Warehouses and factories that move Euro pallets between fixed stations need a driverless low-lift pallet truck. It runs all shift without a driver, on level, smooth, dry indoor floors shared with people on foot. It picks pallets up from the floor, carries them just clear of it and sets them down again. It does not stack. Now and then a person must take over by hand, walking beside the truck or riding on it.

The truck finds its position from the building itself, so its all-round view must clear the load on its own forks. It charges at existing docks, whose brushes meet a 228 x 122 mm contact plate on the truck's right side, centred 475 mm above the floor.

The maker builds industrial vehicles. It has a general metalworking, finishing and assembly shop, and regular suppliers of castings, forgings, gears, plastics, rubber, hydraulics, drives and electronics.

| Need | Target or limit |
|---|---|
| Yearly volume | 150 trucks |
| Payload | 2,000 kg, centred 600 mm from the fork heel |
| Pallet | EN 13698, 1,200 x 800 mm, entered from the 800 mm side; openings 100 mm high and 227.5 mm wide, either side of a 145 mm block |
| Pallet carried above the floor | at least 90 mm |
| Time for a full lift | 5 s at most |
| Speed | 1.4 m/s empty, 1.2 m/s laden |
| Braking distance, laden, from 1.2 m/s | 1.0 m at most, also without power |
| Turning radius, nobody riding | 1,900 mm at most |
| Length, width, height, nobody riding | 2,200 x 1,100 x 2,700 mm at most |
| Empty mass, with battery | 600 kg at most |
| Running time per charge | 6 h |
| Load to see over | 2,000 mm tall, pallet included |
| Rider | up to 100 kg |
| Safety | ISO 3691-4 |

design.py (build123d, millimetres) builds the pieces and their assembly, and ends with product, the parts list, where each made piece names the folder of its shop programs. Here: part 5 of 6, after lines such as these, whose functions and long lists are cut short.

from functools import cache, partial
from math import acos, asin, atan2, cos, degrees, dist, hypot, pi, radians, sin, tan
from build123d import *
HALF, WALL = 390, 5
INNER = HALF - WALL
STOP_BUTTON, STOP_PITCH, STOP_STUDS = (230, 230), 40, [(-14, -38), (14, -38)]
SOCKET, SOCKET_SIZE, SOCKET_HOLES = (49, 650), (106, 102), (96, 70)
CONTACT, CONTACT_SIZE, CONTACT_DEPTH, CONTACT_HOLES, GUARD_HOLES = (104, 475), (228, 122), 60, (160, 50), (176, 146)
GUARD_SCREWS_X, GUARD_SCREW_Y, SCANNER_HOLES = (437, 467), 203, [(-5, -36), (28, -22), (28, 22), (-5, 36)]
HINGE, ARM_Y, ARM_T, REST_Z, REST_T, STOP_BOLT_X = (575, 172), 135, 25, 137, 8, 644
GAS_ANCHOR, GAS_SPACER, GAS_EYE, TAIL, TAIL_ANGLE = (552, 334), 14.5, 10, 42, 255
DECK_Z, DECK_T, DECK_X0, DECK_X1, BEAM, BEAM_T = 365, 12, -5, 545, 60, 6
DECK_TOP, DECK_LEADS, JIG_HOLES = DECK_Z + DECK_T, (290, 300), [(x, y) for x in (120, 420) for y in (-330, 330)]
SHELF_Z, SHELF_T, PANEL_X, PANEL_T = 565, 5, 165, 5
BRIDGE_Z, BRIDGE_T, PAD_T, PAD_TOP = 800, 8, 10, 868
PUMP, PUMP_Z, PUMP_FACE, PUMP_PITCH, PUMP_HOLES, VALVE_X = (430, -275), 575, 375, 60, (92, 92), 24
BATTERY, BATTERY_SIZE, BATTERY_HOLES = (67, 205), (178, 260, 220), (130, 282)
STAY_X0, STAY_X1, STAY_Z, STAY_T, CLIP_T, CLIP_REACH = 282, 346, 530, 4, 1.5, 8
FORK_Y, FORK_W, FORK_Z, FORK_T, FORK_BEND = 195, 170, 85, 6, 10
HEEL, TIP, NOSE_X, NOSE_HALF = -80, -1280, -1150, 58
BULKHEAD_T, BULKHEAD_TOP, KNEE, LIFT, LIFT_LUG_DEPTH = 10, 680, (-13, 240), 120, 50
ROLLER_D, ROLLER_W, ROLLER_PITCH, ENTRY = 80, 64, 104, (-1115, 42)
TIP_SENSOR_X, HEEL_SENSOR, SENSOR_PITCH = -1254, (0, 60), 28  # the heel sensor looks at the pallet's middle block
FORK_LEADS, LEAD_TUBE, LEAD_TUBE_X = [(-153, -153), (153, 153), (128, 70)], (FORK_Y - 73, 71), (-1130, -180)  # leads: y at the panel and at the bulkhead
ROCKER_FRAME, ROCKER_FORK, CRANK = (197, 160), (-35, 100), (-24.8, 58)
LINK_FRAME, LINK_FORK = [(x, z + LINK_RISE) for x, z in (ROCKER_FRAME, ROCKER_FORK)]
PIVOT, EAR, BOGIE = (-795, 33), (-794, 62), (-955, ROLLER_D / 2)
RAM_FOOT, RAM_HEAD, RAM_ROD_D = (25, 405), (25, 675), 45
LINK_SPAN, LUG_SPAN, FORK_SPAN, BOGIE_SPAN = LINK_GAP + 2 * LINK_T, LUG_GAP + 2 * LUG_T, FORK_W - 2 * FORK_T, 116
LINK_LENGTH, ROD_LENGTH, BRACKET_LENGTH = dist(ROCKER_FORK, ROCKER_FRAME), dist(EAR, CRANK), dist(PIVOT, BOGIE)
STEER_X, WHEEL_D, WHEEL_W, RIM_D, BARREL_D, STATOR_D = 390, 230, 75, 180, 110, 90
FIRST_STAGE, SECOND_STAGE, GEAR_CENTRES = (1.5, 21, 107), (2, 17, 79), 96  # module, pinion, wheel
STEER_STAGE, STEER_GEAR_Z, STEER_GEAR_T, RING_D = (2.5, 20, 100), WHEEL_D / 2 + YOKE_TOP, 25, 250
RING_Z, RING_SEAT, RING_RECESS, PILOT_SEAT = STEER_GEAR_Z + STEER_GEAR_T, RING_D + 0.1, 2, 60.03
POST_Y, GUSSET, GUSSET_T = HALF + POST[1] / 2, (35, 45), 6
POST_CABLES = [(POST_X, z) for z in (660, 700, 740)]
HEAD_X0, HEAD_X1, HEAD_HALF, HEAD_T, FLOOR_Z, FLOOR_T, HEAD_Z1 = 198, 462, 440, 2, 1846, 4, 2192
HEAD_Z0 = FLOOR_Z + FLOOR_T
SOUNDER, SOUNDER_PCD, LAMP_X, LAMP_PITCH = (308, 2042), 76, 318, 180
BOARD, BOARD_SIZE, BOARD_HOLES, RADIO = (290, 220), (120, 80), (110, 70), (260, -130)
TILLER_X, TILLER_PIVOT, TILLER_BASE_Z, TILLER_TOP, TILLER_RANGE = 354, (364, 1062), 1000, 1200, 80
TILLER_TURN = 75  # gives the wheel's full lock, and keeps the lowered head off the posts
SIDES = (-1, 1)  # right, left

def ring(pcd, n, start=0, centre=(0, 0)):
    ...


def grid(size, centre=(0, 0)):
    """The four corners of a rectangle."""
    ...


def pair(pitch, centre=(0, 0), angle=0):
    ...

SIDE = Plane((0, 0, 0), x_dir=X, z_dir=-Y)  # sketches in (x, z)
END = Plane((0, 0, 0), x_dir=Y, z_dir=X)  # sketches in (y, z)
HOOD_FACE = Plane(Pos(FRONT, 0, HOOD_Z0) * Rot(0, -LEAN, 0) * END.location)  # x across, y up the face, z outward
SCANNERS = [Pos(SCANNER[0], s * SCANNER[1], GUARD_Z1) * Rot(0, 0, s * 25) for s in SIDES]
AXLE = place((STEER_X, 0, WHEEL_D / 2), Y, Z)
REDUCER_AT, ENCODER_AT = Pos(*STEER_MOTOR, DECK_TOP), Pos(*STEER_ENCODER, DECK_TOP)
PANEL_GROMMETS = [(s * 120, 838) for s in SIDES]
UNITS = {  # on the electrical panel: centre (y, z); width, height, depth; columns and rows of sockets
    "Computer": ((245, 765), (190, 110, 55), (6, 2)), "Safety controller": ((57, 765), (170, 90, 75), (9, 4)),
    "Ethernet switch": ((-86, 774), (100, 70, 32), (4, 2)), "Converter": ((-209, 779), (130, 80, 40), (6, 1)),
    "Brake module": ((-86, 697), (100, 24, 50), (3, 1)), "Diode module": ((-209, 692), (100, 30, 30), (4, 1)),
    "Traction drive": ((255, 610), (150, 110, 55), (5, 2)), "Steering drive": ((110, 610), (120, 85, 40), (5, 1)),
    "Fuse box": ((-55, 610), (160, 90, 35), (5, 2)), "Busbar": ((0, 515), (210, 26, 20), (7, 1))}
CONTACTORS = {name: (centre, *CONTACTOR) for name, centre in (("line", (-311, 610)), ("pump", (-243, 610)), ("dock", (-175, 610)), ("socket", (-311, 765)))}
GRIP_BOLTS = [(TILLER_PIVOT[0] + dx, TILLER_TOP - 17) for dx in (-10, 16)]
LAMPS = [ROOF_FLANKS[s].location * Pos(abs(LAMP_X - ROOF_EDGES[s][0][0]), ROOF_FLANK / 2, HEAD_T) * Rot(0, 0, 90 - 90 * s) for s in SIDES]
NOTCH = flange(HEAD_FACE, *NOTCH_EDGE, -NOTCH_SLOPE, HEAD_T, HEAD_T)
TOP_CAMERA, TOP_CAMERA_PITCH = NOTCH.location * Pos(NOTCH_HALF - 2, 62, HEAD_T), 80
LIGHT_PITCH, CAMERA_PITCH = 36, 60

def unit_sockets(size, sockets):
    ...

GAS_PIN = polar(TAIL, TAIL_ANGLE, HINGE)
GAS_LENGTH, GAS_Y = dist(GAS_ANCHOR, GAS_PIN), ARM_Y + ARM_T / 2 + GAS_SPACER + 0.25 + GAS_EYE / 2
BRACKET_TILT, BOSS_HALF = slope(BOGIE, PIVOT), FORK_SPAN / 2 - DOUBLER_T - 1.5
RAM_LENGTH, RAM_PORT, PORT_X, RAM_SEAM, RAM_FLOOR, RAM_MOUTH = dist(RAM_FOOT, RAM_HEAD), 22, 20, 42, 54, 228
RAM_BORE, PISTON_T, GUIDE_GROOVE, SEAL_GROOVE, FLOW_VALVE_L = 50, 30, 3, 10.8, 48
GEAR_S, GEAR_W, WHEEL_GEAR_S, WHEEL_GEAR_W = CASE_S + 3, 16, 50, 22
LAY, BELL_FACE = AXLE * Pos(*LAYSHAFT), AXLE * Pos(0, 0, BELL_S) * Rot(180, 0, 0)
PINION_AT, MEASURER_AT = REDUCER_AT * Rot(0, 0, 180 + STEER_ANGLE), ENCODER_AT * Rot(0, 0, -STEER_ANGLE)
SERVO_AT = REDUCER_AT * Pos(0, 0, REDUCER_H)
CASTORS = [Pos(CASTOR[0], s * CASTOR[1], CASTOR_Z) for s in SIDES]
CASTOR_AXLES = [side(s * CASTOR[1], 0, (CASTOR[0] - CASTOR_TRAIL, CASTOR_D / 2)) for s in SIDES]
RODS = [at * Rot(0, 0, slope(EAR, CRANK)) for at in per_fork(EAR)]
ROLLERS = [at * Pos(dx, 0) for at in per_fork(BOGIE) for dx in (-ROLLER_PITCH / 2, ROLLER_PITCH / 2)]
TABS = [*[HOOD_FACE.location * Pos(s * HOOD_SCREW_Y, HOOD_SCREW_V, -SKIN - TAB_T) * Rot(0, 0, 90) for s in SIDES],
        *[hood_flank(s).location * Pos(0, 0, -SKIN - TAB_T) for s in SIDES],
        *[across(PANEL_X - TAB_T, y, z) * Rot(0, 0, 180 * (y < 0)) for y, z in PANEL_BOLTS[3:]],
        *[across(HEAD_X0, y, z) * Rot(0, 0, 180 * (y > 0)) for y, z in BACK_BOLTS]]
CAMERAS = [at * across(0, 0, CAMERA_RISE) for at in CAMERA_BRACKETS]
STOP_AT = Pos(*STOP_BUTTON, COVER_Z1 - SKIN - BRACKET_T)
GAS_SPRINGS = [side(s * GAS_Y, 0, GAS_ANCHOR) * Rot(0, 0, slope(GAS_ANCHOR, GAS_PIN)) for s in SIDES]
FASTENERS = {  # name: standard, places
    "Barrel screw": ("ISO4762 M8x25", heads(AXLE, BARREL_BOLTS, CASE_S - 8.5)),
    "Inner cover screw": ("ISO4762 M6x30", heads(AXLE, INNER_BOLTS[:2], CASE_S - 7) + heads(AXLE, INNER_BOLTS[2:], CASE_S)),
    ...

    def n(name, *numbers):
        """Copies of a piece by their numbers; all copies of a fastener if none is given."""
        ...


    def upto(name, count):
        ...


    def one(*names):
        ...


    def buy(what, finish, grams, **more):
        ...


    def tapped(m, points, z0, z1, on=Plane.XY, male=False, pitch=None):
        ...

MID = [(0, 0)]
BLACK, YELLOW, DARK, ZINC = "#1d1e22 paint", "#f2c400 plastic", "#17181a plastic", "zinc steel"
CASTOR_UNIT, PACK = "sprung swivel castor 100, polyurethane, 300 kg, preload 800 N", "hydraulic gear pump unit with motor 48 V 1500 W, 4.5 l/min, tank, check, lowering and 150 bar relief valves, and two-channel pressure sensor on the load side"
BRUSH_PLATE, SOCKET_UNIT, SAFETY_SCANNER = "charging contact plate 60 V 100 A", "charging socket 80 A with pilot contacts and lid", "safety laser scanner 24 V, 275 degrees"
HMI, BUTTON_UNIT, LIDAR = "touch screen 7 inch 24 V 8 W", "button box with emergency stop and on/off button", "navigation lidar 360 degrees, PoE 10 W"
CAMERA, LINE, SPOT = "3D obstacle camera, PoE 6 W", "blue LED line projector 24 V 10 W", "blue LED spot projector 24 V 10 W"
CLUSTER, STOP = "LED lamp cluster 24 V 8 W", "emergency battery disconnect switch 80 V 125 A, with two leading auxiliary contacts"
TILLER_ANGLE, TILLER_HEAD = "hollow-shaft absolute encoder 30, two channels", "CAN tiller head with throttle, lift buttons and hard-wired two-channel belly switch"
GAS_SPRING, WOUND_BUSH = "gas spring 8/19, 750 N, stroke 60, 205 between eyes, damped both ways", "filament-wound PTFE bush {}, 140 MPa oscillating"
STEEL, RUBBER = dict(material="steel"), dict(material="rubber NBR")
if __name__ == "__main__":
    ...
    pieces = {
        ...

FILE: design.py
        "Hose fitting": buy("hose fitting G1/4", ZINC, 60, threads=tapped(13.16, MID, 0, -11, male=True, pitch=1.337)),
        "Flow valve": buy("pressure-compensated flow valve G1/4, 4.5 l/min out, free flow in", ZINC, 100,
                          threads=tapped(13.16, MID, 0, -11, male=True, pitch=1.337) + tapped(13.16, MID, FLOW_VALVE_L, FLOW_VALVE_L - 13, pitch=1.337)),
        "Pump block": buy(PACK, "aluminium", 2500, threads=tapped(10, pair(PUMP_PITCH), PUMP_FACE - PUMP[0], PUMP_FACE - PUMP[0] + 20, END)
                          + tapped(6, grid(PUMP_HOLES), 25, -25) + tapped(20, [(VALVE_X, 0)], -55, -40, SIDE, pitch=1.5)),
        "Pump motor": buy(PACK, BLACK, 6500), "Oil tank": buy(PACK, "white plastic", 1600), "Lowering valve": buy(PACK, DARK, 300, threads=tapped(20, [(VALVE_X, 0)], -55, -42, SIDE, True, 1.5)),
        "Battery": buy("LiFePO4 battery 25.6 V 60 Ah with protection, remote on/off and thermistor", "#2f4f7f paint", 17000),
        "Computer": buy("fanless industrial computer 24 V 40 W", "aluminium", 1500), "Safety controller": buy("two-channel safety controller 24 V with speed monitor and CAN", "#e8c400 plastic", 750),
        "Ethernet switch": buy("PoE Ethernet switch 7 ports, 24 V in, 60 W", "dark grey paint", 300), "Converter": buy("isolated converter 48 V to 24 V 300 W", "aluminium", 650),
        "Traction drive": buy("servo drive 48 V 40 A, 120 A peak, with safe torque off, precharge input and brake output", BLACK, 1100),
        "Steering drive": buy("servo drive 48 V 12 A, 36 A peak, with safe torque off", BLACK, 500),
        "Fuse box": buy("fuse box 70 V, two buses, with fuses of 125, 80, 80, 60, 30, 10 and 5 A", DARK, 650), "Contactor": buy("DC contactor 125 A, coil 24 V with suppressor", DARK, 420),
        "Busbar": buy("insulated busbar 250 A with seven terminals", DARK, 330),
        "Brake module": buy("brake control module 24 V for two coils, with a buffered off-delay of 1 s that an input selects", "dark grey plastic", 160),
        "Diode module": buy("decoupling diode module 100 V 20 A, three inputs with 10 A fuses", "aluminium", 140),
        "Contact block": buy(BRUSH_PLATE, "#149a62 plastic", 550, threads=tapped(6, grid(CONTACT_HOLES), 0, 11)),
        "Charging bar": buy(BRUSH_PLATE, "copper", 120), "Pilot bar": buy(BRUSH_PLATE, "copper", 28),
        "Charging socket": buy(SOCKET_UNIT, "#b8bac4 plastic", 260, threads=tapped(5, grid(SOCKET_HOLES), 0, 6)), "Socket lid": buy(SOCKET_UNIT, "#c9cad4 plastic", 35),
        "Safety scanner": buy(SAFETY_SCANNER, DARK, 600, threads=tapped(5, SCANNER_HOLES, 0, -10)), "Scanner window": buy(SAFETY_SCANNER, "#0c0c10 plastic", 70),
        "Bumper edge": buy("switching safety edge 34 x 48, bonded", "black rubber", 1900, material="rubber EPDM"),
        "Screen": buy(HMI, DARK, 650), "Screen glass": buy(HMI, "#4c6470 plastic", 35),
        "Post button box": buy(BUTTON_UNIT, DARK, 60), "Post stop button": buy(BUTTON_UNIT, "#d01a2a plastic", 20), "Power button": buy(BUTTON_UNIT, "white plastic", 3),
        "Lidar base": buy(LIDAR, "aluminium", 380), "Navigation lidar": buy(LIDAR, "#0c0c10 plastic", 500),
        "Antenna": buy("Wi-Fi antenna, panel mount", DARK, 45, threads=tapped(10, MID, 0, -12, male=True)),
        "Obstacle camera": buy(CAMERA, DARK, 480, threads=tapped(5, pair(TOP_CAMERA_PITCH), 0, 10)), "Camera window": buy(CAMERA, "#0c0c10 plastic", 15),
        "Depth camera": buy("depth camera, PoE 4 W", "dark grey paint", 130, threads=tapped(4, pair(CAMERA_PITCH), 0, 9)),
        "Overhead sensor": buy("3D time-of-flight sensor, PoE 6 W", "dark grey plastic", 320, threads=tapped(6, pair(LIGHT_PITCH, angle=90), 0, 10)),
        "Line projector": buy(LINE, BLACK, 330, threads=tapped(6, pair(LIGHT_PITCH, angle=90), 0, 10)), "Line projector lens": buy(LINE, "#3038ff plastic", 15),
        "Spot projector": buy(SPOT, BLACK, 330, threads=tapped(6, pair(LIGHT_PITCH, angle=90), 0, 10)), "Spot projector lens": buy(SPOT, "#3038ff plastic", 15),
        "Lamp cluster": buy(CLUSTER, DARK, 240, threads=tapped(5, pair(LAMP_PITCH), 0, 10)),
        "Amber lens": buy(CLUSTER, "#f06a10 plastic", 15), "Red lens": buy(CLUSTER, "#e8141e plastic", 15), "White lens": buy(CLUSTER, "#e6d8de plastic", 15),
        "Sounder": buy("voice sounder 24 V 5 W", DARK, 160, threads=tapped(4, ring(SOUNDER_PCD, 4, 45), 0, 6)),
        "Light strip": buy("white LED strip lamp 24 V 4 W", "white plastic", 80),
        "Head fan": buy("filter fan 80 mm 24 V 2 W", DARK, 70), "Radio": buy("Wi-Fi client, PoE 5 W", "aluminium", 250),
        "Board spacer": buy("hexagon spacer M3x10, male and female", "brass", 2, threads=tapped(3, MID, 10, 3) + tapped(3, MID, 0, -FLOOR_T, male=True)),
        "Stop switch": buy(STOP, DARK, 380, threads=tapped(5, pair(STOP_PITCH), 0, -10) + tapped(8, MID, 18, 28, male=True)),
        "Stop button": buy("red mushroom knob 40, M8", "#d01a2a plastic", 25, threads=tapped(8, MID, 0, 13)),
        "Gas spring tube": buy(GAS_SPRING, BLACK, 110), "Gas spring rod": buy(GAS_SPRING, "chrome", 55), "Eye spacer": buy("steel spacer sleeve 12.2x18x14.5", ZINC, 16, **STEEL),
        "Platform pin": buy("grooved clevis pin 12x44", ZINC, 45, **STEEL), "Tiller pin": buy("grooved clevis pin 12x60", ZINC, 60, **STEEL),
        "Platform washer": buy("thrust washer 12x22x2", "bronze", 5, material="phosphor bronze"),
        "Platform magnet": buy("pot magnet 20x8 with M5 stud, 90 N", ZINC, 19, threads=tapped(5, MID, 0, -5, male=True)),
        "Tiller encoder": buy(TILLER_ANGLE, DARK, 160), "Tiller encoder hub": buy(TILLER_ANGLE, "steel", 60, threads=tapped(4, [(0, 36)], 19, 15, END)),
        "Tiller head": buy(TILLER_HEAD, DARK, 1700, threads=[t for y0, y1 in ((-24, -12), (24, 12)) for t in tapped(6, [(x - TILLER_PIVOT[0], z - TILLER_TOP) for x, z in GRIP_BOLTS], y0, y1, SIDE)]),
        "Belly button": buy(TILLER_HEAD, "#c8203a plastic", 60), "Lift button": buy(TILLER_HEAD, YELLOW, 20), "Throttle": buy(TILLER_HEAD, YELLOW, 35),
    }

    # ---- What moves as one
    HANDS = ((1, "right"), (2, "left"))
    twin = lambda name, k: n(name, 2 * k - 1, 2 * k)
    clips = lambda *pins: [c for k in pins for c in twin("Circlip shim", k) + twin("Pin circlip", k)]  # pins: 1-10 link, 11-14 eye, 15-16 shaft, 17-18 bogie
    bodies = {
        "frame": ["Deck-1"],
        "steering": [*one("Steering gear", "Slewing ring inner", "Stop sleeve", "Yoke", "Yoke foot", "Inner cover", "Gear cover", "Motor barrel", "End bell", "Traction stator", "Motor seal", "Brake", "Motor encoder",
                          "Barrel circlip", "Barrel spacer", "Hub seal", "Pinion bearing outer", "Layshaft bearing outer", "Breather", "Drain plug", "Motor lead clip",
                          "Barrel seal", "Brake switch", "Motor socket", "Motor plug", "Encoder plug"),
                     *[c for name in ("Case dowel", "Motor bearing outer", "Wheel bearing inner", "Grease nipple", "Lead clip") for c in upto(name, 2)], *n("Clip screw", 2, 3, 4),
                     *[c for name in ("Barrel screw", "Inner cover screw", "Gear cover screw", "Bell screw", "Brake screw", "Motor socket screw", "Motor encoder screw", "Yoke screw", "Inner ring screw", "Peg screw") for c in n(name)]],
        "drive wheel": [*one("Wheel hub", "Tyre", "Wheel gear", "Hub spacer", "Hub circlip"), *upto("Wheel bearing outer", 2), *n("Wheel gear screw, thread lock"), *n("Tyre screw")],
        "layshaft": one("Layshaft", "First gear", "Layshaft key", "Pinion bearing inner", "Layshaft bearing inner"),
        "traction rotor": [*one("Motor shaft", "Traction rotor", "Motor pinion", "Brake rotor", "Motor encoder hub", "Hub set screw"), *upto("Motor bearing inner", 2), *upto("Motor key", 2), *upto("Motor circlip", 2)],
        "steering pinion": one("Reducer output", "Steering pinion", "Pinion key", "Pinion washer", "Pinion screw, thread lock"),
        "steering rotor": one("Steering rotor", "Reducer input"),
        "encoder pinion": one("Encoder shaft", "Encoder pinion", "Set screw"),
        "cylinder": one("Cylinder base", "Cylinder tube", "Cylinder gland", "Wiper", "Flow valve", "Hose fitting"),
        "piston": one("Piston rod", "Piston", "Piston seal", "Guide ring", "Piston O-ring"),
        "rocker": ["Torque tube-1", *upto("Rocker plate", 4), *upto("Link pin", 6), *upto("Pivot shim", 8), *clips(1, 2, 3, 4, 5, 6)],
        "forks": [*one("Bulkhead", "Pallet sensor", "Shutter"), *[c for name in ("Fork", "Fork nose", "Fork tip", "Lead tube", "Fork rib", "Lift lug", "Entry axle", "Range sensor") for c in upto(name, 2)],
                  *[c for name in ("Fork doubler", "Heel web", "Heel tie", "Fork bar", "Shaft bush", "Sensor screw") for c in upto(name, 4)], "Wire tab-1", "Eye pin-4", *clips(14), *n("Pivot bush", 5, 6, 7, 8),
                  *n("Entry roller screw, thread lock"), *n("Lead clip", *range(6, 12)), *n("Clip screw", *range(8, 14))],
        "tiller column": [*one("Tiller column", "Tiller base", "Tiller gusset", "Tiller circlip", "Tiller encoder hub", "Spring foot pin", "Tiller peg screw", "Tiller spring"), *upto("Tiller lug", 2), *upto("Tiller switch", 2), "Hub set screw-2"],
        "tiller arm": [*upto("Tiller cheek", 2), *one("Tiller front", "Tiller back", "Drive cam", "Park cam", "Tiller pin", "Spring top pin", "Tiller head", "Belly button", "Lift button"), *upto("Throttle", 2), "Hinge circlip-3", *n("Grip screw")],
        "platform": [*one("Platform plate", "Platform tread", "Platform mat"), *upto("Platform arm", 2), *n("Eye spacer", 2, 4), *n("Shoulder screw", 2, 4)],
    }
    for k, hand in HANDS:
        bodies |= {
            f"{hand} castor": n("Castor swivel", k), f"{hand} castor wheel": n("Castor wheel", k), f"{hand} entry roller": n("Entry roller", k),
            f"{hand} link": [*twin("Link plate", k), *n("Link tie", k), *n("Link pin", 6 + k, 8 + k), *twin("Pivot shim", 4 + k), *twin("Pivot shim", 6 + k), *clips(6 + k, 8 + k)],
            f"{hand} rod": [*n("Push rod", k), *n("Rod screw", k), *n("Rod nut", k), *n("Pivot bush", 8 + k, 10 + k)],
            f"{hand} gas tube": n("Gas spring tube", k), f"{hand} gas rod": n("Gas spring rod", k),
            f"{hand} bracket": [*n("Wheel bracket", k), *n("Bracket shaft", k), *n("Eye pin", k), *n("Bogie pin", k), *clips(10 + k, 14 + k, 16 + k)],
            f"{hand} bogie": [*twin("Bogie plate", k), *twin("Bogie bush", k), *twin("Roller axle", k), *[c for r in (2 * k - 1, 2 * k) for c in twin("Roller bearing inner", r) + twin("Roller shim", r)]],
            **{f"load roller {r}": [*n("Load roller", r), *twin("Roller bearing outer", r)] for r in (2 * k - 1, 2 * k)}}

    # ---- Joins. Welds are MIG fillets, 4 mm on the frames, 6 mm at the forks' heels and stitched on the sheet boxes and fork bars; the cylinder's seam fills its V groove.
    # Heel webs and ties are welded through from both faces, on bevels that are ground at fit-up; they are drawn with the bevels filled
    def join(how, base, *others):
        return [[other, base, how] for other in others]

    weld, press, snap = (partial(join, how) for how in ("weld", "press", "snap"))
    joins = [
        *weld("Deck-1", *upto("Frame rib", 2), *upto("Cylinder lug", 2), *upto("Castor post", 2), *upto("Gas spring lug", 2), *one("Cross beam", "Pump bracket", "Cable stay", "Right wall", "Left wall", "Skirt")),
        *weld("Cross beam-1", *upto("Frame rib", 2), *one("Right wall", "Left wall")),
        *weld("Right wall-1", *one("Rear wall", "Post pad", "Battery shelf"), "Tab-5"), *weld("Left wall-1", "Rear wall-2", "Post pad-2", "Battery shelf-1", "Tab-6"),
        *weld("Skirt-1", *upto("Post pad", 2), *upto("Platform channel", 2), *upto("Tab", 2), *one("Bumper band", "Bumper plate", "Platform rest")),
        *weld("Post pad-1", "Tab-3"), *weld("Post pad-2", "Tab-4"),
        *weld("Bumper plate-1", *one("Bumper band", "Platform rest")), *weld("Battery shelf-1", *upto("Lid stay", 2), *upto("Rear wall", 2)),
        *weld("Tiller bridge-1", *upto("Post pad", 2), *upto("Cover stay", 2)), *join("glue", "Bumper band-1", "Bumper edge-1"),
        *weld("Bulkhead-1", *upto("Fork", 2), *upto("Fork doubler", 4), *upto("Fork rib", 2), *upto("Lift lug", 2), "Wire tab-1"), *weld("Torque tube-1", *upto("Rocker plate", 4)),
        *weld("Shutter-1", *upto("Lift lug", 2)), *weld("Yoke-1", "Yoke foot-1"), *weld("Cylinder tube-1", "Cylinder base-1"), *press("Cylinder gland-1", "Wiper-1"), *weld("Contact guard-1", "Contact guard back-1"),
        *weld("Right post-1", *upto("Post sleeve", 4), *one("Post plug", "Post flange", "Post gusset")), *weld("Left post-1", *n("Post sleeve", 5, 6, 7, 8), "Post plug-2", "Post flange-2", "Post gusset-2", "Screen housing-1"),
        *weld("Post flange-1", "Post gusset-1"), *weld("Post flange-2", "Post gusset-2"),
        *weld("Screen housing-1", "Screen back-1"), *press("Screen housing-1", *upto("Screen nut", 4), *upto("Blanking plug", 2)), *weld("Head shell-1", *one("Head floor", "Head face", "Lidar stem"), *n("Tab", 7, 8, 9, 10)),
        *weld("Head shell-1", *upto("Head strap", 2)), *weld("Head floor-1", *upto("Head strap", 2)),
        *weld("Head face-1", "Head floor-1", *upto("Notch cheek", 2)), *weld("Lidar stem-1", "Lidar seat-1"), *press("Head face-1", *n("Strip stud")),
        *weld("Platform plate-1", *upto("Platform arm", 2)), *weld("Platform tread-1", *upto("Platform arm", 2)), *join("glue", "Platform tread-1", "Platform mat-1"),
        *weld("Tiller base-1", "Tiller column-1", *upto("Tiller lug", 2)), *press("Tiller column-1", "Spring foot pin-1"), *press("Spring top pin-1", *upto("Tiller cheek", 2)),
        *weld("Tiller gusset-1", "Tiller base-1", "Tiller column-1"), *weld("Tiller cheek-1", "Drive cam-1"), *weld("Tiller cheek-2", "Park cam-1"),
        *press("Tiller housing-1", *upto("Tiller bush", 2)), *press("Electrical panel-1", *upto("Grommet", 2)), *press("Deck-1", *upto("Deck grommet", 2)), *press("Right wall-1", "Wall grommet-1"),
        *press("Post pad-1", *upto("Post grommet", 3)), *press("Post pad-2", *n("Post grommet", 4, 5, 6)),
        *press("Head floor-1", *upto("Small grommet", 6)), *press("Skirt-1", "Small grommet-7"), *press("Left post-1", "Screen grommet-1"),
        *press("Yoke-1", *upto("Case dowel", 2), "Pinion bearing outer-1"), *press("Gear cover-1", "Layshaft bearing outer-1", "Motor seal-1"), *press("Inner cover-1", "Hub seal-1"),
        *join("glue", "Motor barrel-1", "Traction stator-1"), *press("Motor barrel-1", "Motor bearing outer-2", "Barrel seal-1"), *press("End bell-1", "Motor bearing outer-1"),
        *press("Motor shaft-1", "Traction rotor-1", *upto("Motor bearing inner", 2), *upto("Motor key", 2)),
        *press("Layshaft-1", *one("Pinion bearing inner", "Layshaft bearing inner", "Layshaft key")), *press("Wheel hub-1", *upto("Wheel bearing outer", 2)),
        *press("Reducer output-1", "Pinion key-1"), *press("Contact block-1", *upto("Charging bar", 2), *upto("Pilot bar", 2)),
        *snap("Motor shaft-1", *upto("Motor circlip", 2)), *snap("Motor barrel-1", "Barrel circlip-1"), *snap("Wheel hub-1", "Hub circlip-1"), *snap("Tiller column-1", "Tiller circlip-1"),
        *[j for k, copy in enumerate([*upto("Platform pin", 2), "Tiller pin-1"], 1) for j in snap(copy, f"Hinge circlip-{k}")],
        *[j for k, copy in enumerate(upto("Link pin", 10) + upto("Eye pin", 4) + upto("Bracket shaft", 2) + upto("Bogie pin", 2), 1) for j in snap(copy, *twin("Pin circlip", k))]]
    for k, _ in HANDS:
        joins += [
            *weld(f"Castor post-{k}", f"Castor pad-{k}"), *weld(f"Fork-{k}", f"Fork nose-{k}", *twin("Fork doubler", k), *twin("Fork bar", k)), *weld(f"Link tie-{k}", *twin("Link plate", k)),
            *weld(f"Platform channel-{k}", f"Switch tab-{k}"), *weld(f"Fork nose-{k}", f"Fork tip-{k}"), *weld(f"Fork doubler-{1 + k}", f"Lead tube-{k}"),            *weld(f"Scanner guard-{k}", f"Scanner guard top-{k}"), *weld(f"Tiller cheek-{k}", *one("Tiller front", "Tiller back")),
            *press(f"Frame rib-{k}", *n("Pivot bush", k, 2 + k)), *press(f"Fork rib-{k}", *n("Pivot bush", 4 + k, 6 + k)), *press(f"Push rod-{k}", f"Pivot bush-{8 + k}"),
            *press(f"Rod screw-{k}", f"Pivot bush-{10 + k}")]
        for r in (2 * k - 1, 2 * k):
            joins += [*press(f"Fork doubler-{r}", f"Shaft bush-{r}"), *weld(f"Fork doubler-{r}", f"Fork bar-{r}", f"Heel web-{r}", f"Heel tie-{r}"), *weld(f"Fork rib-{k}", f"Heel web-{r}", f"Heel tie-{r}")]
            joins += [*press(f"Bogie plate-{r}", f"Bogie bush-{r}", *twin("Roller axle", k)), *press(f"Roller axle-{r}", *twin("Roller bearing inner", r)), *press(f"Load roller-{r}", *twin("Roller bearing outer", r))]

    # ---- Joints
    ACROSS, UPRIGHT = [0, 1, 0], [0, 0, 1]

    def bogie_swing(lift):
        return round(degrees(asin((PIVOT[1] + lift - BOGIE[1]) / BRACKET_LENGTH)) - BRACKET_TILT, 2)

    def lifting(*heights):
        return [{"move": {"lift": h, "right bogie": bogie_swing(h), "left bogie": bogie_swing(h)}, "seconds": 0.3, "steady": True} for h in heights]

    def hinge(name, on, moves, at, axis=ACROSS, **more):
        return {"name": name, "type": "hinge", "on": on, "moves": moves, "at": list(at), "axis": axis, **more}

    def xz(point, y=0):
        return [point[0], y, point[1]]

    joints = [
        hinge("steer", "frame", "steering", (STEER_X, 0, RING_Z + 15), UPRIGHT, range=[-90, 90]),
        hinge("travel", "steering", "drive wheel", AXLE.position),
        hinge("layshaft", "steering", "layshaft", (LAY * Pos(0, 0, GEAR_S)).position),
        hinge("traction rotor", "steering", "traction rotor", AXLE.position),
        hinge("steering pinion", "frame", "steering pinion", REDUCER_AT.position, UPRIGHT),
        hinge("steering rotor", "frame", "steering rotor", SERVO_AT.position, UPRIGHT),
        hinge("encoder pinion", "frame", "encoder pinion", ENCODER_AT.position, UPRIGHT),
        hinge("cylinder foot", "frame", "cylinder", xz(RAM_FOOT)),
        {"name": "lift", "type": "slide", "on": "cylinder", "moves": "piston", "at": xz((RAM_FOOT[0], RAM_FOOT[1] + RAM_MOUTH)), "axis": UPRIGHT, "range": [0, LIFT]},
        hinge("rocker", "frame", "rocker", xz(ROCKER_FRAME)),
        hinge("fork heel", "rocker", "forks", xz(ROCKER_FORK)),
        hinge("tiller turn", "frame", "tiller column", (TILLER_X, 0, BRIDGE_Z), UPRIGHT, range=[-TILLER_TURN, TILLER_TURN], holds_by="hand"),
        hinge("tiller", "tiller column", "tiller arm", xz(TILLER_PIVOT), range=[0, TILLER_RANGE]),
        hinge("platform", "frame", "platform", xz(HINGE), range=[0, 90], holds_by=["Platform magnet-1", "Platform arm-1"])]  # down, the gas springs give 62 N m or more against its 52, and fold it once the rider steps off; folded, they give 20 and the magnets 21
    loops = [{"between": ["piston", "forks"], "at": xz(RAM_HEAD), "axis": ACROSS}]
    couples = [
        {"follows": "layshaft", "drive": "travel", "ratio": -SECOND_STAGE[2] / SECOND_STAGE[1], "between": ["Layshaft-1", "Wheel gear-1"]},
        {"follows": "traction rotor", "drive": "layshaft", "ratio": -FIRST_STAGE[2] / FIRST_STAGE[1], "between": ["Motor pinion-1", "First gear-1"]},
        {"follows": "steering pinion", "drive": "steer", "ratio": -STEER_STAGE[2] / STEER_STAGE[1], "between": ["Steering pinion-1", "Steering gear-1"]},
        {"follows": "encoder pinion", "drive": "steer", "ratio": -STEER_STAGE[2] / STEER_STAGE[1], "between": ["Encoder pinion-1", "Steering gear-1"]},
        {"follows": "steering rotor", "drive": "steering pinion", "ratio": 40, "between": ["Reducer input-1", "Reducer output-1"], "unit": True}]
    wheels = [["travel", "Tyre-1"]]
    for (k, hand), s in zip(HANDS, SIDES):
        y = s * FORK_Y
        joints += [
            hinge(f"{hand} castor", "frame", f"{hand} castor", CASTORS[k - 1].position, UPRIGHT),
            hinge(f"{hand} castor wheel", f"{hand} castor", f"{hand} castor wheel", CASTOR_AXLES[k - 1].position),
            hinge(f"{hand} entry roller", "forks", f"{hand} entry roller", xz(ENTRY, y)),
            hinge(f"{hand} gas tube", "frame", f"{hand} gas tube", xz(GAS_ANCHOR, s * GAS_Y)),
            {"name": f"{hand} gas rod", "type": "slide", "on": f"{hand} gas tube", "moves": f"{hand} gas rod", "at": list((GAS_SPRINGS[k - 1] * Pos(120, 0)).position), "axis": list(Plane(GAS_SPRINGS[k - 1]).x_dir)},
            hinge(f"{hand} link", "frame", f"{hand} link", xz(LINK_FRAME, y)),
            hinge(f"{hand} rod", "rocker", f"{hand} rod", xz(CRANK, y)),
            hinge(f"{hand} bracket", "forks", f"{hand} bracket", xz(PIVOT, y)),
            hinge(f"{hand} bogie", f"{hand} bracket", f"{hand} bogie", xz(BOGIE, y), range=[0, bogie_swing(LIFT)], holds_by="load", after={"lift": LIFT}),  # it rocks freely, and the floor keeps it level through this range
            *[hinge(f"load roller {r}", f"{hand} bogie", f"load roller {r}", ROLLERS[r - 1].position) for r in (2 * k - 1, 2 * k)]]
        loops += [{"between": [f"{hand} link", "forks"], "at": xz(LINK_FORK, y), "axis": ACROSS}, {"between": [f"{hand} rod", f"{hand} bracket"], "at": xz(EAR, y), "axis": ACROSS},
                  {"between": [f"{hand} gas rod", "platform"], "at": xz(GAS_PIN, s * GAS_Y), "axis": ACROSS}]
        wheels += [[f"{hand} castor wheel", f"Castor wheel-{k}"], *[[f"load roller {r}", f"Load roller-{r}"] for r in (2 * k - 1, 2 * k)]]

    # ---- Order of assembly
    UP, DOWN, AHEAD, BEHIND, LEFT, RIGHT = [0, 0, 1], [0, 0, -1], [1, 0, 0], [-1, 0, 0], [0, 1, 0], [0, -1, 0]
    OUT, IN = {1: RIGHT, 2: LEFT}, {1: LEFT, 2: RIGHT}

    def put(copies, way=None, travel=0):
        return {"put": [copies] if isinstance(copies, str) else copies, **({"from": [round(v, 4) for v in way], "travel": travel} if way is not None else {})}

    def group(name, *steps):
        return {"group": name, "steps": list(steps)}

    def screw(name, *numbers, way=1, more=3):
        """One step for each direction that a fastener's copies come from."""
        (standard, places), steps = FASTENERS[name], {}
        for copy in n(name, *numbers):
            steps.setdefault(tuple(round(way * v, 4) + 0 for v in Plane(places[int(copy.rpartition("-")[2]) - 1]).z_dir), []).append(copy)
        return [put(copies, towards, int(standard.rpartition("x")[2]) + more if "x" in standard else 20) for towards, copies in steps.items()]

    def pin(copy, k, way, length):
        return [put(copy, way, length + 12), *[put(ring, end, 8) for ring, end in zip(clips(k), (RIGHT, LEFT) * 2)]]

    def bearing(name, k):
        return n(f"{name} bearing inner", k) + n(f"{name} bearing outer", k)

    def gas_pin(copy, k):
        return [put(f"Eye spacer-{copy}", BEHIND, 25), put(f"Shoulder screw-{copy}", OUT[k], 45)]

    def normal(at, way=1):
        return (at.z_dir if isinstance(at, Plane) else Plane(at).z_dir) * way

    def bogie(k):
        steps = []
        for r in (2 * k - 1, 2 * k):
            steps += [group(f"roller {r}", put(f"Load roller-{r}"), put(f"Roller axle-{r}", RIGHT, 80), put(bearing("Roller", 2 * r - 1), RIGHT, 30), put(bearing("Roller", 2 * r), LEFT, 30),
                            put(f"Roller shim-{2 * r - 1}", RIGHT, 14), put(f"Roller shim-{2 * r}", LEFT, 14))]
        return group(f"bogie {k}", put(f"Bogie plate-{2 * k - 1}"), put(f"Bogie bush-{2 * k - 1}", RIGHT, 12), *steps, put(f"@roller {2 * k - 1}", LEFT, 20), put(f"@roller {2 * k}", LEFT, 20),
                     put(f"Bogie plate-{2 * k}", LEFT, 12), put(f"Bogie bush-{2 * k}", LEFT, 12))

    def wheel_set(k):
        along = Plane(RODS[0]).x_dir
        return group(f"wheel set {k}", put(f"Wheel bracket-{k}"), bogie(k), put(f"@bogie {k}", DOWN, 80), *pin(f"Bogie pin-{k}", 16 + k, OUT[k], BOGIE_SPAN),
                     group(f"rod {k}", put(f"Push rod-{k}"), put(f"Pivot bush-{8 + k}", RIGHT, 30),
                           group(f"rod end {k}", put(f"Rod screw-{k}"), put(f"Pivot bush-{10 + k}", RIGHT, 30), put(f"Rod nut-{k}", -along, 50)),
                           put(f"@rod end {k}", along, 40)),
                     put(f"@rod {k}", UP, 60), *pin(f"Eye pin-{k}", 10 + k, OUT[k], LUG_SPAN))

    def post_steps(k):
        name = "Right post-1" if k == 1 else "Left post-1"
        more = [] if k == 1 else [group("screen box", put("Screen housing-1"), put(upto("Screen nut", 4), BEHIND, 10), put("Screen back-1", BEHIND, 10)), put("@screen box", RIGHT, 20)]
        return group(f"post {k}", put(name), put(n("Post sleeve", *range(4 * k - 3, 4 * k + 1)), OUT[k], 55), put(f"Post plug-{k}", DOWN, 30), put(f"Post flange-{k}", UP, 10), put(f"Post gusset-{k}", AHEAD, 10), *more)

    drive_unit = group(
        "drive unit", put("Yoke-1"), put("Yoke foot-1", RIGHT, 10), put(upto("Case dowel", 2), LEFT, 20), put(bearing("Pinion", 1), LEFT, 20), put("Layshaft-1", RIGHT, 70),
        group("motor", put("Motor barrel-1"),
              group("rotor", put("Motor shaft-1"), put("Traction rotor-1", RIGHT, 160), put(bearing("Motor", 1), RIGHT, 50), put(bearing("Motor", 2), LEFT, 110)),
              put("Traction stator-1", RIGHT, 130), put("@rotor", RIGHT, 240), put("End bell-1", RIGHT, 50), *screw("Bell screw"), put("Barrel seal-1", LEFT, 95),
              group("wheel", put("Wheel hub-1"), put(bearing("Wheel", 2), RIGHT, 75), put(one("Hub spacer", "Barrel spacer"), RIGHT, 60), put(bearing("Wheel", 1), RIGHT, 35), put("Hub circlip-1", RIGHT, 15),
                    group("seal carrier", put("Inner cover-1"), put("Hub seal-1", RIGHT, 12)), put("@seal carrier", LEFT, 20), put("Wheel gear-1", LEFT, 30), *screw("Wheel gear screw, thread lock")),
              put("@wheel", RIGHT, 190), put("Barrel circlip-1", RIGHT, 90)),
        put("@motor", RIGHT, 120), *screw("Barrel screw"), *screw("Inner cover screw"),
        put("Layshaft key-1", UP, 10), put("Motor key-1", UP, 10), put("Motor pinion-1", LEFT, 70), put("Motor circlip-1", LEFT, 50),
        put("First gear-1", LEFT, 70), put(bearing("Layshaft", 1), LEFT, 20),
        group("cover", put("Gear cover-1"), put("Motor seal-1", RIGHT, 40)), put("@cover", LEFT, 75), *screw("Gear cover screw"),
        put("Motor key-2", UP, 10), put(one("Brake", "Brake rotor", "Brake switch"), LEFT, 35), *screw("Brake screw"), put("Motor circlip-2", LEFT, 30),
        put([*upto("Grease nipple", 2), *one("Breather", "Drain plug")], LEFT, 15), put("Tyre-1", RIGHT, 160), *screw("Tyre screw"),
        put(one("Motor encoder", "Motor encoder hub", "Encoder plug"), RIGHT, 30), *screw("Motor encoder screw"), *screw("Hub set screw", 1),
        put("Motor socket-1", RIGHT, 30), *screw("Motor socket screw"), put("Motor plug-1", RIGHT, 30),
        group("steering gear", put("Steering gear-1"), put(["Motor lead clip-1", *upto("Lead clip", 2)], DOWN, 20), *screw("Clip screw", 2, 3, 4)),
        put("@steering gear", UP, 20), *screw("Yoke screw"), put(one("Slewing ring inner", "Slewing ring outer"), UP, 20), *screw("Inner ring screw"))
    fork_frame = group(
        "fork frame", put("Bulkhead-1"), put(upto("Fork rib", 2) + upto("Lift lug", 2) + ["Wire tab-1"], AHEAD, 20), put("Shutter-1", UP, 10),
        *[step for k, _ in HANDS for step in (
            group(f"fork {k}", put(f"Fork-{k}"), group(f"inner doubler {k}", put(f"Fork doubler-{1 + k}"), put(f"Lead tube-{k}", UP, 10)), put(f"@inner doubler {k}", DOWN, 70),
                  put([f"Fork doubler-{3 * k - 2}", f"Fork nose-{k}"], DOWN, 70), put([*twin("Fork bar", k), f"Fork tip-{k}"], DOWN, 70)), put(f"@fork {k}", DOWN, 220))],
        put(upto("Heel web", 4), AHEAD, 110), put(upto("Heel tie", 4), AHEAD, 60),
        put(n("Shaft bush", 1, 3), RIGHT, 25), put(n("Shaft bush", 2, 4), LEFT, 25), put(n("Lead clip", *range(6, 12)), AHEAD, 20), *screw("Clip screw", *range(8, 14)),
        put(n("Pivot bush", 5, 7), RIGHT, 100), put(n("Pivot bush", 6, 8), LEFT, 100), put("Pallet sensor-1", AHEAD, 15), put(upto("Range sensor", 2), DOWN, 50), *screw("Sensor screw"),
        *[step for k, _ in HANDS for step in (
            group(f"entry {k}", put(f"Entry roller-{k}"), put(f"Entry axle-{k}", RIGHT, 165)), put(f"@entry {k}", DOWN, 50),
            wheel_set(k), put(f"@wheel set {k}", DOWN, 90), *pin(f"Bracket shaft-{k}", 14 + k, OUT[k], FORK_SPAN + 8))], *screw("Entry roller screw, thread lock"),
        group("rocker", put("Torque tube-1"), put("Rocker plate-2", RIGHT, 60), put("Rocker plate-3", LEFT, 60), put("Rocker plate-1", RIGHT, 20), put("Rocker plate-4", LEFT, 20)), put("@rocker", AHEAD, 80),
        put(upto("Pivot shim", 4), DOWN, 80),
        *[step for k in range(1, 5) for step in pin(f"Link pin-{k}", k, OUT[2 - k % 2], LINK_SPAN)])
    head = group(
        "head", put("Head shell-1"), put(n("Tab", 7, 8, 9, 10), BEHIND, 10), put("Lidar stem-1", UP, 10), put("Lidar seat-1", UP, 10),
        group("face", put("Head face-1"), put(upto("Notch cheek", 2), BEHIND, 70)), put("@face", AHEAD, 80), put("Head floor-1", DOWN, 10), put(upto("Head strap", 2), UP, 10), put(upto("Small grommet", 6), DOWN, 12),
        *screw("Strip stud", way=-1), put(upto("Light strip", 2), BEHIND, 20), *screw("Strip nut"),
        put(one("Obstacle camera", "Camera window"), normal(NOTCH), 40), *screw("Top camera screw, thread lock"),
        *[put([f"Lamp cluster-{k}", *[c for colour in ("Amber", "Red", "White") for c in twin(f"{colour} lens", k)]], normal(LAMPS[k - 1]), 20) for k, _ in HANDS], *screw("Lamp screw, thread lock"),
        *[put(f"Sounder-{k}", OUT[k], 35) for k, _ in HANDS], *screw("Sounder screw", more=70), put(upto("Antenna", 2), UP, 15), *screw("Antenna nut"),
        put(one("Lidar base", "Navigation lidar"), UP, 20), *screw("Lidar screw"),
        *[group(f"camera {k}", put(f"Camera bracket-{k}"), put(f"Depth camera-{k}", normal(CAMERAS[k - 1]), 10), *screw("Camera screw", 2 * k - 1, 2 * k)) for k in (1, 2)],
        put("@camera 1", BEHIND, 270), put("@camera 2", DOWN, 20), *screw("Bracket screw, thread lock"),
        *[put([f"Spot projector-{k}", f"Spot projector lens-{k}"], DOWN, 20) for k in (1, 2)], put("Overhead sensor-1", DOWN, 20), *screw("Floor screw, thread lock"),
        put(one("Head fan", "Radio"), UP, 20), *screw("Fan screw"), *screw("Radio screw"), put(upto("Board spacer", 4), UP, 10), put("Light board-1", UP, 40), *screw("Board screw", more=30))
    tiller = group(
        "tiller", put("Tiller column-1"), put("Tiller base-1", UP, 10), put("Tiller gusset-1", AHEAD, 10), put(upto("Tiller lug", 2), UP, 10), *screw("Tiller peg screw"), put("Spring foot pin-1", RIGHT, 90),
        *[put(f"Tiller switch-{k}", IN[k], 7) for k, _ in HANDS], put("Tiller spring-1", UP, 130),
        group("tiller arm", put("Tiller cheek-1"), put("Drive cam-1", LEFT, 10), put(one("Tiller front", "Tiller back"), LEFT, 10),
              group("left cheek", put("Tiller cheek-2"), put("Park cam-1", RIGHT, 10)), put("@left cheek", LEFT, 10)), put("@tiller arm", UP, 80),
        put("Tiller pin-1", RIGHT, 65), put("Hinge circlip-3", LEFT, 8), put("Spring top pin-1", RIGHT, 60),
        put([*one("Tiller head", "Belly button", "Lift button"), *upto("Throttle", 2)], UP, 40), *screw("Grip screw"))
    order = [
        # The drive frame's core, 355 high and open at both sides, is welded first. Its steering seats are milled and its lift axes reamed in line at this stage.
        group("frame core", put("Deck-1"), put("Cross beam-1", DOWN, 10), put(upto("Frame rib", 2), DOWN, 140), put(upto("Castor post", 2) + upto("Gas spring lug", 2), DOWN, 10),
              put(upto("Castor pad", 2), DOWN, 10), put(upto("Cylinder lug", 2), UP, 10)), put("@frame core"),
        # The sheet body is stitch-welded to the machined core, with mandrels in the lift axes; then the frame is coated.
        put(one("Pump bracket", "Cable stay"), UP, 10), put("Skirt-1", AHEAD, 300), put("Right wall-1", RIGHT, 10), put("Left wall-1", LEFT, 10),
        put("Post pad-1", LEFT, 10), put("Post pad-2", RIGHT, 10), put("Battery shelf-1", UP, 320), put(upto("Lid stay", 2), UP, 10), put(upto("Rear wall", 2), BEHIND, 10),
        put("Tiller bridge-1", UP, 80), put(upto("Cover stay", 2), UP, 10), put(upto("Tab", 6), UP, 100),
        *[step for k, _ in HANDS for step in (group(f"channel {k}", put(f"Platform channel-{k}"), put(f"Switch tab-{k}", BEHIND, 10)), put(f"@channel {k}", AHEAD, 75))],
        put("Bumper plate-1", AHEAD, 80), put("Bumper band-1", DOWN, 50), put("Platform rest-1", AHEAD, 100),
        put(n("Pivot bush", 1, 3), RIGHT, 30), put(n("Pivot bush", 2, 4), LEFT, 30), put(upto("Platform magnet", 2), AHEAD, 45), put(upto("Rider switch", 2), UP, 15), put(upto("Platform switch", 2), BEHIND, 20),
        put(upto("Deck grommet", 2), UP, 20), put("Wall grommet-1", RIGHT, 12), put("Small grommet-7", BEHIND, 15), put("Bundle clip-1", UP, 20), *screw("Clip screw", 1),
        group("platform", put("Platform plate-1"), put(upto("Platform arm", 2), normal(HOOD_FACE, -1), 10), put("Platform tread-1", normal(HOOD_FACE, -1), 10), put("Platform mat-1", normal(HOOD_FACE, -1), 10)),
        # Drive, steering and castors
        drive_unit, put("@drive unit", DOWN, 370), *screw("Outer ring screw"), put("Stop sleeve-1", UP, 20), *screw("Peg screw"),
        {"put": ["Steering pinion-1"], "path": [[5, 5, 0], [30, -10, 0]]},
        group("steering gearmotor", put(one("Steering reducer", "Reducer output", "Reducer input")), put("Pinion key-1", Plane(PINION_AT).x_dir, 10),
              put(one("Steering motor", "Steering rotor"), UP, 35), *screw("Servo screw")),
        put("@steering gearmotor", UP, 80), *screw("Reducer screw"), put("Pinion washer-1", AHEAD, 40), *screw("Pinion screw, thread lock"),
        put(one("Steering encoder", "Encoder shaft"), UP, 70), *screw("Encoder screw, thread lock", 1, 2, 3, 4), put("Encoder pinion-1", DOWN, 50), *screw("Set screw"),
        put([*upto("Steering switch", 2), "Limit switch-1"], UP, 20), *screw("Switch screw", *range(1, 7), more=10), put("Limit switch-2", DOWN, 20), *screw("Switch screw", 7, 8, more=10),
        *[put([f"{name}-{k}" for name in ("Castor plate", "Castor swivel", "Castor wheel")], DOWN, 160) for k, _ in HANDS], *screw("Castor screw, thread lock"),
        # Hydraulics, fork frame and links
        group("power pack", put(one("Pump block", "Pump motor", "Oil tank", "Lowering valve")), *screw("Power pack screw")), put("@power pack", AHEAD, 200), *screw("Pump screw, thread lock", more=95),
        group("cylinder", put("Cylinder tube-1"), put("Cylinder base-1", DOWN, 15),
              group("piston", put("Piston rod-1"), put("Piston O-ring-1", DOWN, 25), put("Piston-1", DOWN, 25), put("Piston seal-1", DOWN, 20), put("Guide ring-1", DOWN, 12)), put("@piston", UP, 180),
              group("gland", put("Cylinder gland-1"), put("Wiper-1", UP, 10)), put("@gland", UP, 115), put("Flow valve-1", AHEAD, 15), put("Hose fitting-1", AHEAD, 15)),
        put("@cylinder", BEHIND, 200), *pin("Eye pin-3", 13, LEFT, LUG_SPAN),
        *[step for k, _ in HANDS for step in (
            group(f"link {k}", put(f"Link tie-{k}"), put(f"Link plate-{2 * k - 1}", RIGHT, 20), put(f"Link plate-{2 * k}", LEFT, 20)), put(f"@link {k}", BEHIND, 260),
            put(twin("Pivot shim", 6 + k), UP, 45), *pin(f"Link pin-{8 + k}", 8 + k, OUT[k], LINK_SPAN))],
        fork_frame, put("@fork frame", BEHIND, 320), put(n("Pivot shim", 5, 6, 7, 8), DOWN, 50), {"put": n("Pivot shim", 9, 10, 11, 12), "path": [[-15, 0, 30], [0, 0, 300]]},
        *pin("Link pin-5", 5, RIGHT, LINK_SPAN), *pin("Link pin-6", 6, LEFT, LINK_SPAN), *pin("Eye pin-4", 14, LEFT, LUG_SPAN),
        *[{"put": [f"Link pin-{6 + k}"], "path": [[0, 72 * IN[k][1], 0], [305, 0, 0]]} for k, _ in HANDS],
        *[{"put": [copy], "path": [[0, 8 * s, 0], [-15, 0, 30], [0, 0, 300]]} for copy, s in zip(clips(7, 8), SIDES * 4)],
        put("Lift encoder-1", AHEAD, 310), {"put": n("Encoder screw, thread lock", 5, 6), "path": [[0, 0, 50], [310, 0, 0]]},
        # Posts, supply and control
        *[step for k, _ in HANDS for step in (post_steps(k), put(f"@post {k}", OUT[k], 60))], *screw("Post screw"), *screw("Plug screw"),
        put(upto("Post grommet", 3), LEFT, 25), put(n("Post grommet", 4, 5, 6), RIGHT, 25),
        put(one("Charging socket", "Socket lid"), RIGHT, 30), *screw("Socket screw"),
        group("contacts", put("Contact guard-1"), put("Contact guard back-1", LEFT, 10), put(["Contact block-1", *upto("Charging bar", 2), *upto("Pilot bar", 2)], RIGHT, 10), *screw("Contact screw")),
        put("@contacts", RIGHT, 20), *screw("Contact guard screw"),
        group("panel", put("Electrical panel-1"), put(upto("Grommet", 2), AHEAD, 12), put(one(*UNITS) + upto("Contactor", 4), AHEAD, 20), *screw("Unit screw, thread lock")),
        put("@panel", UP, 420), *screw("Panel screw"), *[{"put": copies, "path": [[105, 0, 0], [0, 0, 400]]} for copies in (n("Lead clip", 3, 4, 5), n("Clip screw", 5, 6, 7))],
        put(upto("Battery", 2), UP, 320), *screw("Battery screw, thread lock"),
        # Tiller and covers
        group("tiller bearing", put("Tiller housing-1"), put("Tiller bush-1", UP, 25), put("Tiller bush-2", DOWN, 25)), put("@tiller bearing", UP, 70), *screw("Tiller stop screw"), *screw("Tiller housing screw"),
        group("stop switch", put("Cover bracket-2"), put("Stop switch-1", DOWN, 35), *screw("Stop switch screw")), put("@stop switch", UP, 100), put("Cover bracket-1", UP, 100), *screw("Cover bracket screw"),
        group("top cover", put("Top cover-1"), put("Tiller collar-1", UP, 10), *screw("Collar screw")),
        put("@top cover", UP, 120), put(upto("Cover washer", 2), UP, 10), *screw("Cover screw", 1, 2), put("Stop button-1", UP, 15),
        tiller, put("@tiller", UP, 240), put("Tiller circlip-1", DOWN, 40), put(one("Tiller encoder", "Tiller encoder hub"), DOWN, 45), *screw("Tiller encoder screw"), *screw("Hub set screw", 2),
        *[step for k, _ in HANDS for step in (put([f"Gas spring tube-{k}", f"Gas spring rod-{k}"], DOWN, 300), *gas_pin(2 * k - 1, k))],
        put("Hood-1", AHEAD, 230), *[put(f"Hood sleeve-{k}", normal(at), 8) for k, at in enumerate(TABS[:4], 1)], *screw("Hood screw"),
        put("@platform", AHEAD, 170) | {"turn": {"at": xz(HINGE), "axis": ACROSS, "angle": 90}}, put(upto("Platform washer", 4), AHEAD, 40),
        *[step for k, _ in HANDS for step in (put(f"Platform pin-{k}", IN[k], 48), put(f"Hinge circlip-{k}", OUT[k], 5), *gas_pin(2 * k, k))],
        *[step for k, _ in HANDS for step in (
            group(f"scanner {k}", put(f"Scanner guard-{k}"), put(f"Scanner guard top-{k}", UP, 10), put([f"Safety scanner-{k}", f"Scanner window-{k}"], DOWN, 60), *screw("Scanner screw, thread lock", *range(4 * k - 3, 4 * k + 1))),
            put(f"@scanner {k}", Vector(1, 0.5 * SIDES[k - 1], 0).normalized(), 120))], *screw("Guard screw"),
        *screw("Guard nose screw"), put("Bumper edge-1", DOWN, 60), put(n("Stop nut"), UP, 15), *screw("Stop bolt"), *screw("Rest screw"),
        put("Battery lid-1", UP, 100), put(n("Cover washer", 3, 4), UP, 10), *screw("Cover screw", 3, 4),
        # Head
        put(["Screen grommet-1", *upto("Blanking plug", 2)], RIGHT, 12), put(one("Screen", "Screen glass"), AHEAD, 40), *screw("Screen screw"), put(one("Post button box", "Post stop button", "Power button"), AHEAD, 20), *screw("Button screw"),
        head, put("@head", UP, 150), *screw("Head screw"), *screw("Head nut"),
        *[put([f"Line projector-{k}", f"Line projector lens-{k}"], DOWN, 20) for k, _ in HANDS], *screw("Side projector screw", more=50), put("Head back-1", BEHIND, 20), *screw("Back screw")]

    # ---- Cables
    RED, POWER, SIGNAL, DATA, SERVO_LEAD = "#b01818 rubber", "black rubber", "grey rubber", "#2a8a3a rubber", "#e07010 rubber"

    def cable(d, finish, *way):
        """Straight runs with round corners. A point is (x, y, z) on the frame, or (x, y, z, body)."""
        points, on = [Vector(*p[:3]) for p in way], [p[3] if len(p) > 3 else "frame" for p in way]
        runs, last = [b - a for a, b in zip(points, points[1:])], len(way) - 1
        through = [(on[0], points[0], runs[0])]
        for k in range(1, last):
            room = [runs[j].length * (0.95 if j in (0, last - 1) else 0.49) for j in (k - 1, k)]
            cut = min(max(4 * d * tan(radians(runs[k - 1].get_angle(runs[k]) / 2)), 2 * d), *room)
            through += [(on[k], points[k] - runs[k - 1].normalized() * cut, runs[k - 1]), (on[k], points[k] + runs[k].normalized() * cut, runs[k])]
        through.append((on[last], points[last], runs[-1]))
        return {"d": d, "finish": finish, "through": [[body, [round(v, 2) for v in p], [round(v, 4) for v in run.normalized()]] for body, p, run in through]}

    def on(body, *way):
        return [(*p, body) for p in way]

    free_sockets = {unit: unit_sockets(size, sockets) for unit, (_, size, sockets) in (UNITS | CONTACTORS).items()}

    def port(unit, lane):
        """The way from the next free socket of a unit on the panel out to a lane."""
        (y, z), size, _ = (UNITS | CONTACTORS)[unit]
        u, v = free_sockets[unit].pop(0)
        return [(PANEL_X + PANEL_T + size[2] + 10, y + u, z + v), (lane, y + u, z + v)]

    def jumper(d, finish, lane, a, b):
        return cable(d, finish, *port(a, lane), *port(b, lane)[::-1])

    def battery_lead(s, lane):
        x, y, z = BATTERY[0] + 55, BATTERY[1] + 85, SHELF_Z + SHELF_T + BATTERY_SIZE[2] + 8
        hole_y, hole_z = s * PANEL_GROMMETS[1][0], PANEL_GROMMETS[1][1]
        return [(x - 11, s * y, z), (x - 52, s * (y - 10), z + 9), (x - 40, s * 215, hole_z), (x - 5, hole_y, hole_z), (lane, hole_y, hole_z)]

    def up_post(s, hole, dx=0, dy=0, top=HEAD_Z0 + 60):
        """From inside the body through a hole of the post, and up it."""
        x, z = POST_CABLES[hole]
        return [(x + dx, s * (INNER - 60), z), (x + dx, s * (POST_Y + dy), z), (x + dx, s * (POST_Y + dy), top)]

    def under_deck(s, dx, dy, lane):
        """From the safety controller down through a grommet of the deck."""
        x, y = DECK_LEADS[0] + dx, s * (DECK_LEADS[1] + dy)
        return [*port("Safety controller", lane), (lane, s * 190, 680), (x, y, 650), (x, y, DECK_Z - 70)]

    def through_ring(d, spot, dy, dz):
        """Through the clip on the stay and down the steering axis, with a free length of 230 to twist in."""
        x, z = STEER_X + spot[0], STAY_Z + CLIP_T + 10 + dz
        return [(STAY_X0 - 2, dy, z), (x, dy, z), *under_gear(d, spot)]

    def under_gear(d, spot):
        return on("steering", (STEER_X + spot[0], spot[1], STEER_GEAR_Z - CLIP_T - d / 2))

    def plug(spot, rise):
        x, y, z = BOARD[0] + spot[0], BOARD[1] + spot[1], HEAD_Z0 + 11.6
        return [(x, y, z), (x, y, z + rise)]

    def behind(at, depth, run):
        """The way in to the back of a placed part."""
        return [tuple((at * Pos(0, 0, -z)).position) for z in (depth + run, depth)]

    def fork_lead(k, unit, *way):
        """Clipped to the panel and to the bulkhead. Between them it lies parallel to the links, and so keeps its length through the lift."""
        (y0, y1), x0, x1, lane = FORK_LEADS[k], PANEL_X + PANEL_T + CLIP_T + 3, HEEL + BULKHEAD_T + CLIP_T + 3, 282 + 7 * k
        return cable(6, SIGNAL, *port(unit, lane), (lane, y0, 532), (x0, y0, 532), (x0, y0, LINK_FRAME[1] - 4), *on("forks", (x1, y1, LINK_FORK[1] - 4), (x1, y1, way[0][2]), *way))

    def tip_way(s):
        y, z = s * LEAD_TUBE[0], LEAD_TUBE[1]
        return [(HEEL - 25, s * FORK_LEADS[1][1], z - 5.5), (LEAD_TUBE_X[1] + 18, y, z), (LEAD_TUBE_X[0] - 16, y, z), (TIP_SENSOR_X + 50, s * FORK_Y, z - 3), (TIP_SENSOR_X + 15, s * FORK_Y, z - 3)]

    def up_column(dy, *way):
        return [(TILLER_X - 34, 60, 660), (TILLER_X, dy, 650), *on("tiller column", (TILLER_X, dy, 850), (TILLER_X + 22, dy, 886), *way)]

    def head_data(k, *way, sheath=DATA):
        dx, dy, lane = 7 * (k % 2) - 3.5, 8 * (k // 2) - 8, 262 + 7 * k
        return cable(6, sheath, *port("Ethernet switch", lane), (lane, -190, POST_CABLES[k // 2][1] - 10), *up_post(-1, k // 2, dx, dy, HEAD_Z0 + 60 + 8 * k), *way)

    axle_z, link_z = WHEEL_D / 2, SHELF_Z + SHELF_T + BATTERY_SIZE[2] + 8
    pump_y, scan = PUMP[1] + 68, [(at * Pos(-46, 0, -20)).position for at in SCANNERS]
    studs = [tuple((STOP_AT * Pos(dx, -38, dz)).position) for dx, dz in STOP_STUDS]
    # Rails. Each lead has a socket or terminal of its own; fixed runs are tied into looms every 150.
    #   51.2 V: two 25.6 V 60 Ah batteries in series. Plus goes by 25 mm2 through the stop switch, which is the battery disconnect, to the fuse box; every minus ends on the busbar.
    #     Unswitched ways: 80 A, 16 mm2, by the dock contactor to the contact block, and the same by the socket contactor to the socket (60 A; never both closed);
    #     10 A, 2.5 mm2, by the diode module to the converter; 5 A to the traction drive's precharge input; 125 A, 25 mm2, by the line contactor to the switched bus.
    #     Switched ways: 25 mm2 to the traction drive (40 A, 120 A peak); 30 A, 6 mm2, to the steering drive (12 A, 36 A peak); 60 A, 16 mm2, by the pump contactor to the pump motor (45 A).
    #     No rail is joined to the frame.
    #   On and off: a pair from the white button on the post is looped through the safety controller's and the computer's terminals to both batteries' remote inputs.
    #   Charging a flat or switched-off truck: the diode module also feeds the converter from the charger's side of the dock and socket contactors, by 2.5 mm2 each; its diodes keep
    #     the bare contacts dead. A charger gives its voltage once its pilot contacts are made; the safety controller starts on it, bridges the on/off pair and closes that contactor.
    #   24 V, 12.5 A: the converter feeds the computer (1.7 A), the safety controller with scanners, switches and coils (4 A), the light board (3.6 A) and the Ethernet switch (2 A),
    #     which feeds lidar, cameras, overhead sensor and radio by PoE (35 W).
    # Drivers and inputs
    #   Brake: the traction drive's brake output (1.4 A), through the brake module, which also hands the release switch on to the safety controller.
    #   Traction motor: traction drive. Its encoder: the safety controller's speed monitor, which passes the signal on to the drive. Steering motor and its encoder: steering drive.
    #   Lift and tiller encoders, batteries, drives and light board: CAN of the computer. Screen and pallet sensor: computer.
    #   Two-channel inputs of the safety controller: both stop buttons, scanners, bumper edge, fork tip sensors, load pressure sensor, steering encoder, tiller head with its belly switch, tiller, platform,
    #     rider, steering, lift and brake switches, and both pairs of pilot contacts. Its outputs: the four contactors, the lowering valve, the brake module's delay and both drives' safe torque off.
    #   It allows no travel while a pilot contact is made, nor unless the brake switch showed the brake closed before the start: a latched hand release blocks the drive.
    #     Driverless: only with the park cam's switch covered, the drive cam's free and the platform folded; 0.3 m/s forks first.
    #     By hand: only with the drive cam's switch covered, the park cam's free, and the platform either folded or trodden down onto the rider switches.
    #   Forks down: 1.4 m/s, protective stops at 1.5 m/s2 (0.66 m). Forks raised, as when laden: 1.2 m/s, and 1.0 m/s2 (292 N m at the wheel, 0.72 m). The scanners' stop field is 1.2 m long.
    #   The drive speeds up at 0.5 m/s2. On a stop button or loss of power the brake alone gives 2,880 N: laden that is 11.6% of the weight, 1.14 m/s2 and 0.63 m.
    #   With the platform down and less than 750 kg on the forks (37 bar above the bare forks), the brake module closes the 8 N m stage 1 s after the 6 N m stage; otherwise both close at once.
    #     If the pressure sensor's channels differ, there is no travel with the platform down. After a full lift the lowering valve lets the forks sink 3 mm, so that the end stop traps no pressure.
    #   Lamps, strips, projectors, sounders and fan: low-side outputs of the light board.
    cables = [
        # 51.2 V, plus
        cable(10, RED, (BATTERY[0] + 55, 96 - BATTERY[1], link_z), (BATTERY[0] + 55, -85, link_z), (95, -50, link_z), (95, 50, link_z), (BATTERY[0] + 55, 85, link_z), (BATTERY[0] + 55, BATTERY[1] - 96, link_z)),
        cable(10, RED, *battery_lead(1, studs[0][0]), studs[0]),
        cable(10, RED, studs[1], (studs[1][0], 130, studs[1][2]), (278, 40, 822), *port("Fuse box", 278)[::-1]),
        jumper(10, RED, 296, "Fuse box", "line"), jumper(10, RED, 285, "line", "Fuse box"), jumper(10, RED, 280, "Fuse box", "Traction drive"), jumper(6, RED, 250, "Fuse box", "Steering drive"),
        *[jumper(8, RED, 280 + 8 * k, "Fuse box", name) for k, name in enumerate(("socket", "pump", "dock"))],
        jumper(4, RED, 274, "Fuse box", "Diode module"), jumper(4, RED, 245, "Diode module", "Converter"), jumper(4, RED, 256, "Fuse box", "Traction drive"),
        cable(8, RED, *port("pump", 285), (285, -200, 660), (PUMP[0] - 16, -130, PUMP_Z + 150), (PUMP[0] - 16, pump_y, PUMP_Z + 150)),
        cable(8, RED, *port("dock", 285), (270, -330, CONTACT[1] + 10), (CONTACT[0] + 10, -330, CONTACT[1]), (CONTACT[0] + 10, -HALF - CONTACT_DEPTH, CONTACT[1])),
        cable(8, RED, *port("socket", 285), (280, -335, SOCKET[1] + 30), (215, -377, SOCKET[1] + 12), (SOCKET[0] + 41, -377, SOCKET[1] + 12)),
        jumper(4, RED, 268, "dock", "Diode module"), jumper(4, RED, 268, "socket", "Diode module"),  # from the charger's side of each contactor
        # 51.2 V, minus
        cable(8, POWER, *port("Busbar", 250), (250, -280, 505), (CONTACT[0] - 10, -300, CONTACT[1]), (CONTACT[0] - 10, -HALF - CONTACT_DEPTH, CONTACT[1])),
        cable(8, POWER, *port("Busbar", 262), (262, -355, 520), (250, -362, SOCKET[1] - 12), (195, -377, SOCKET[1] - 12), (SOCKET[0] + 41, -377, SOCKET[1] - 12)),
        cable(10, POWER, *battery_lead(-1, 266), *port("Busbar", 266)[::-1]),
        cable(8, POWER, *port("Busbar", 245), (250, -40, 600), (PUMP[0] + 16, -70, PUMP_Z + 150), (PUMP[0] + 16, pump_y, PUMP_Z + 150)),
        jumper(4, POWER, 240, "Busbar", "Converter"), jumper(6, POWER, 250, "Busbar", "Steering drive"), jumper(10, POWER, 280, "Busbar", "Traction drive"),
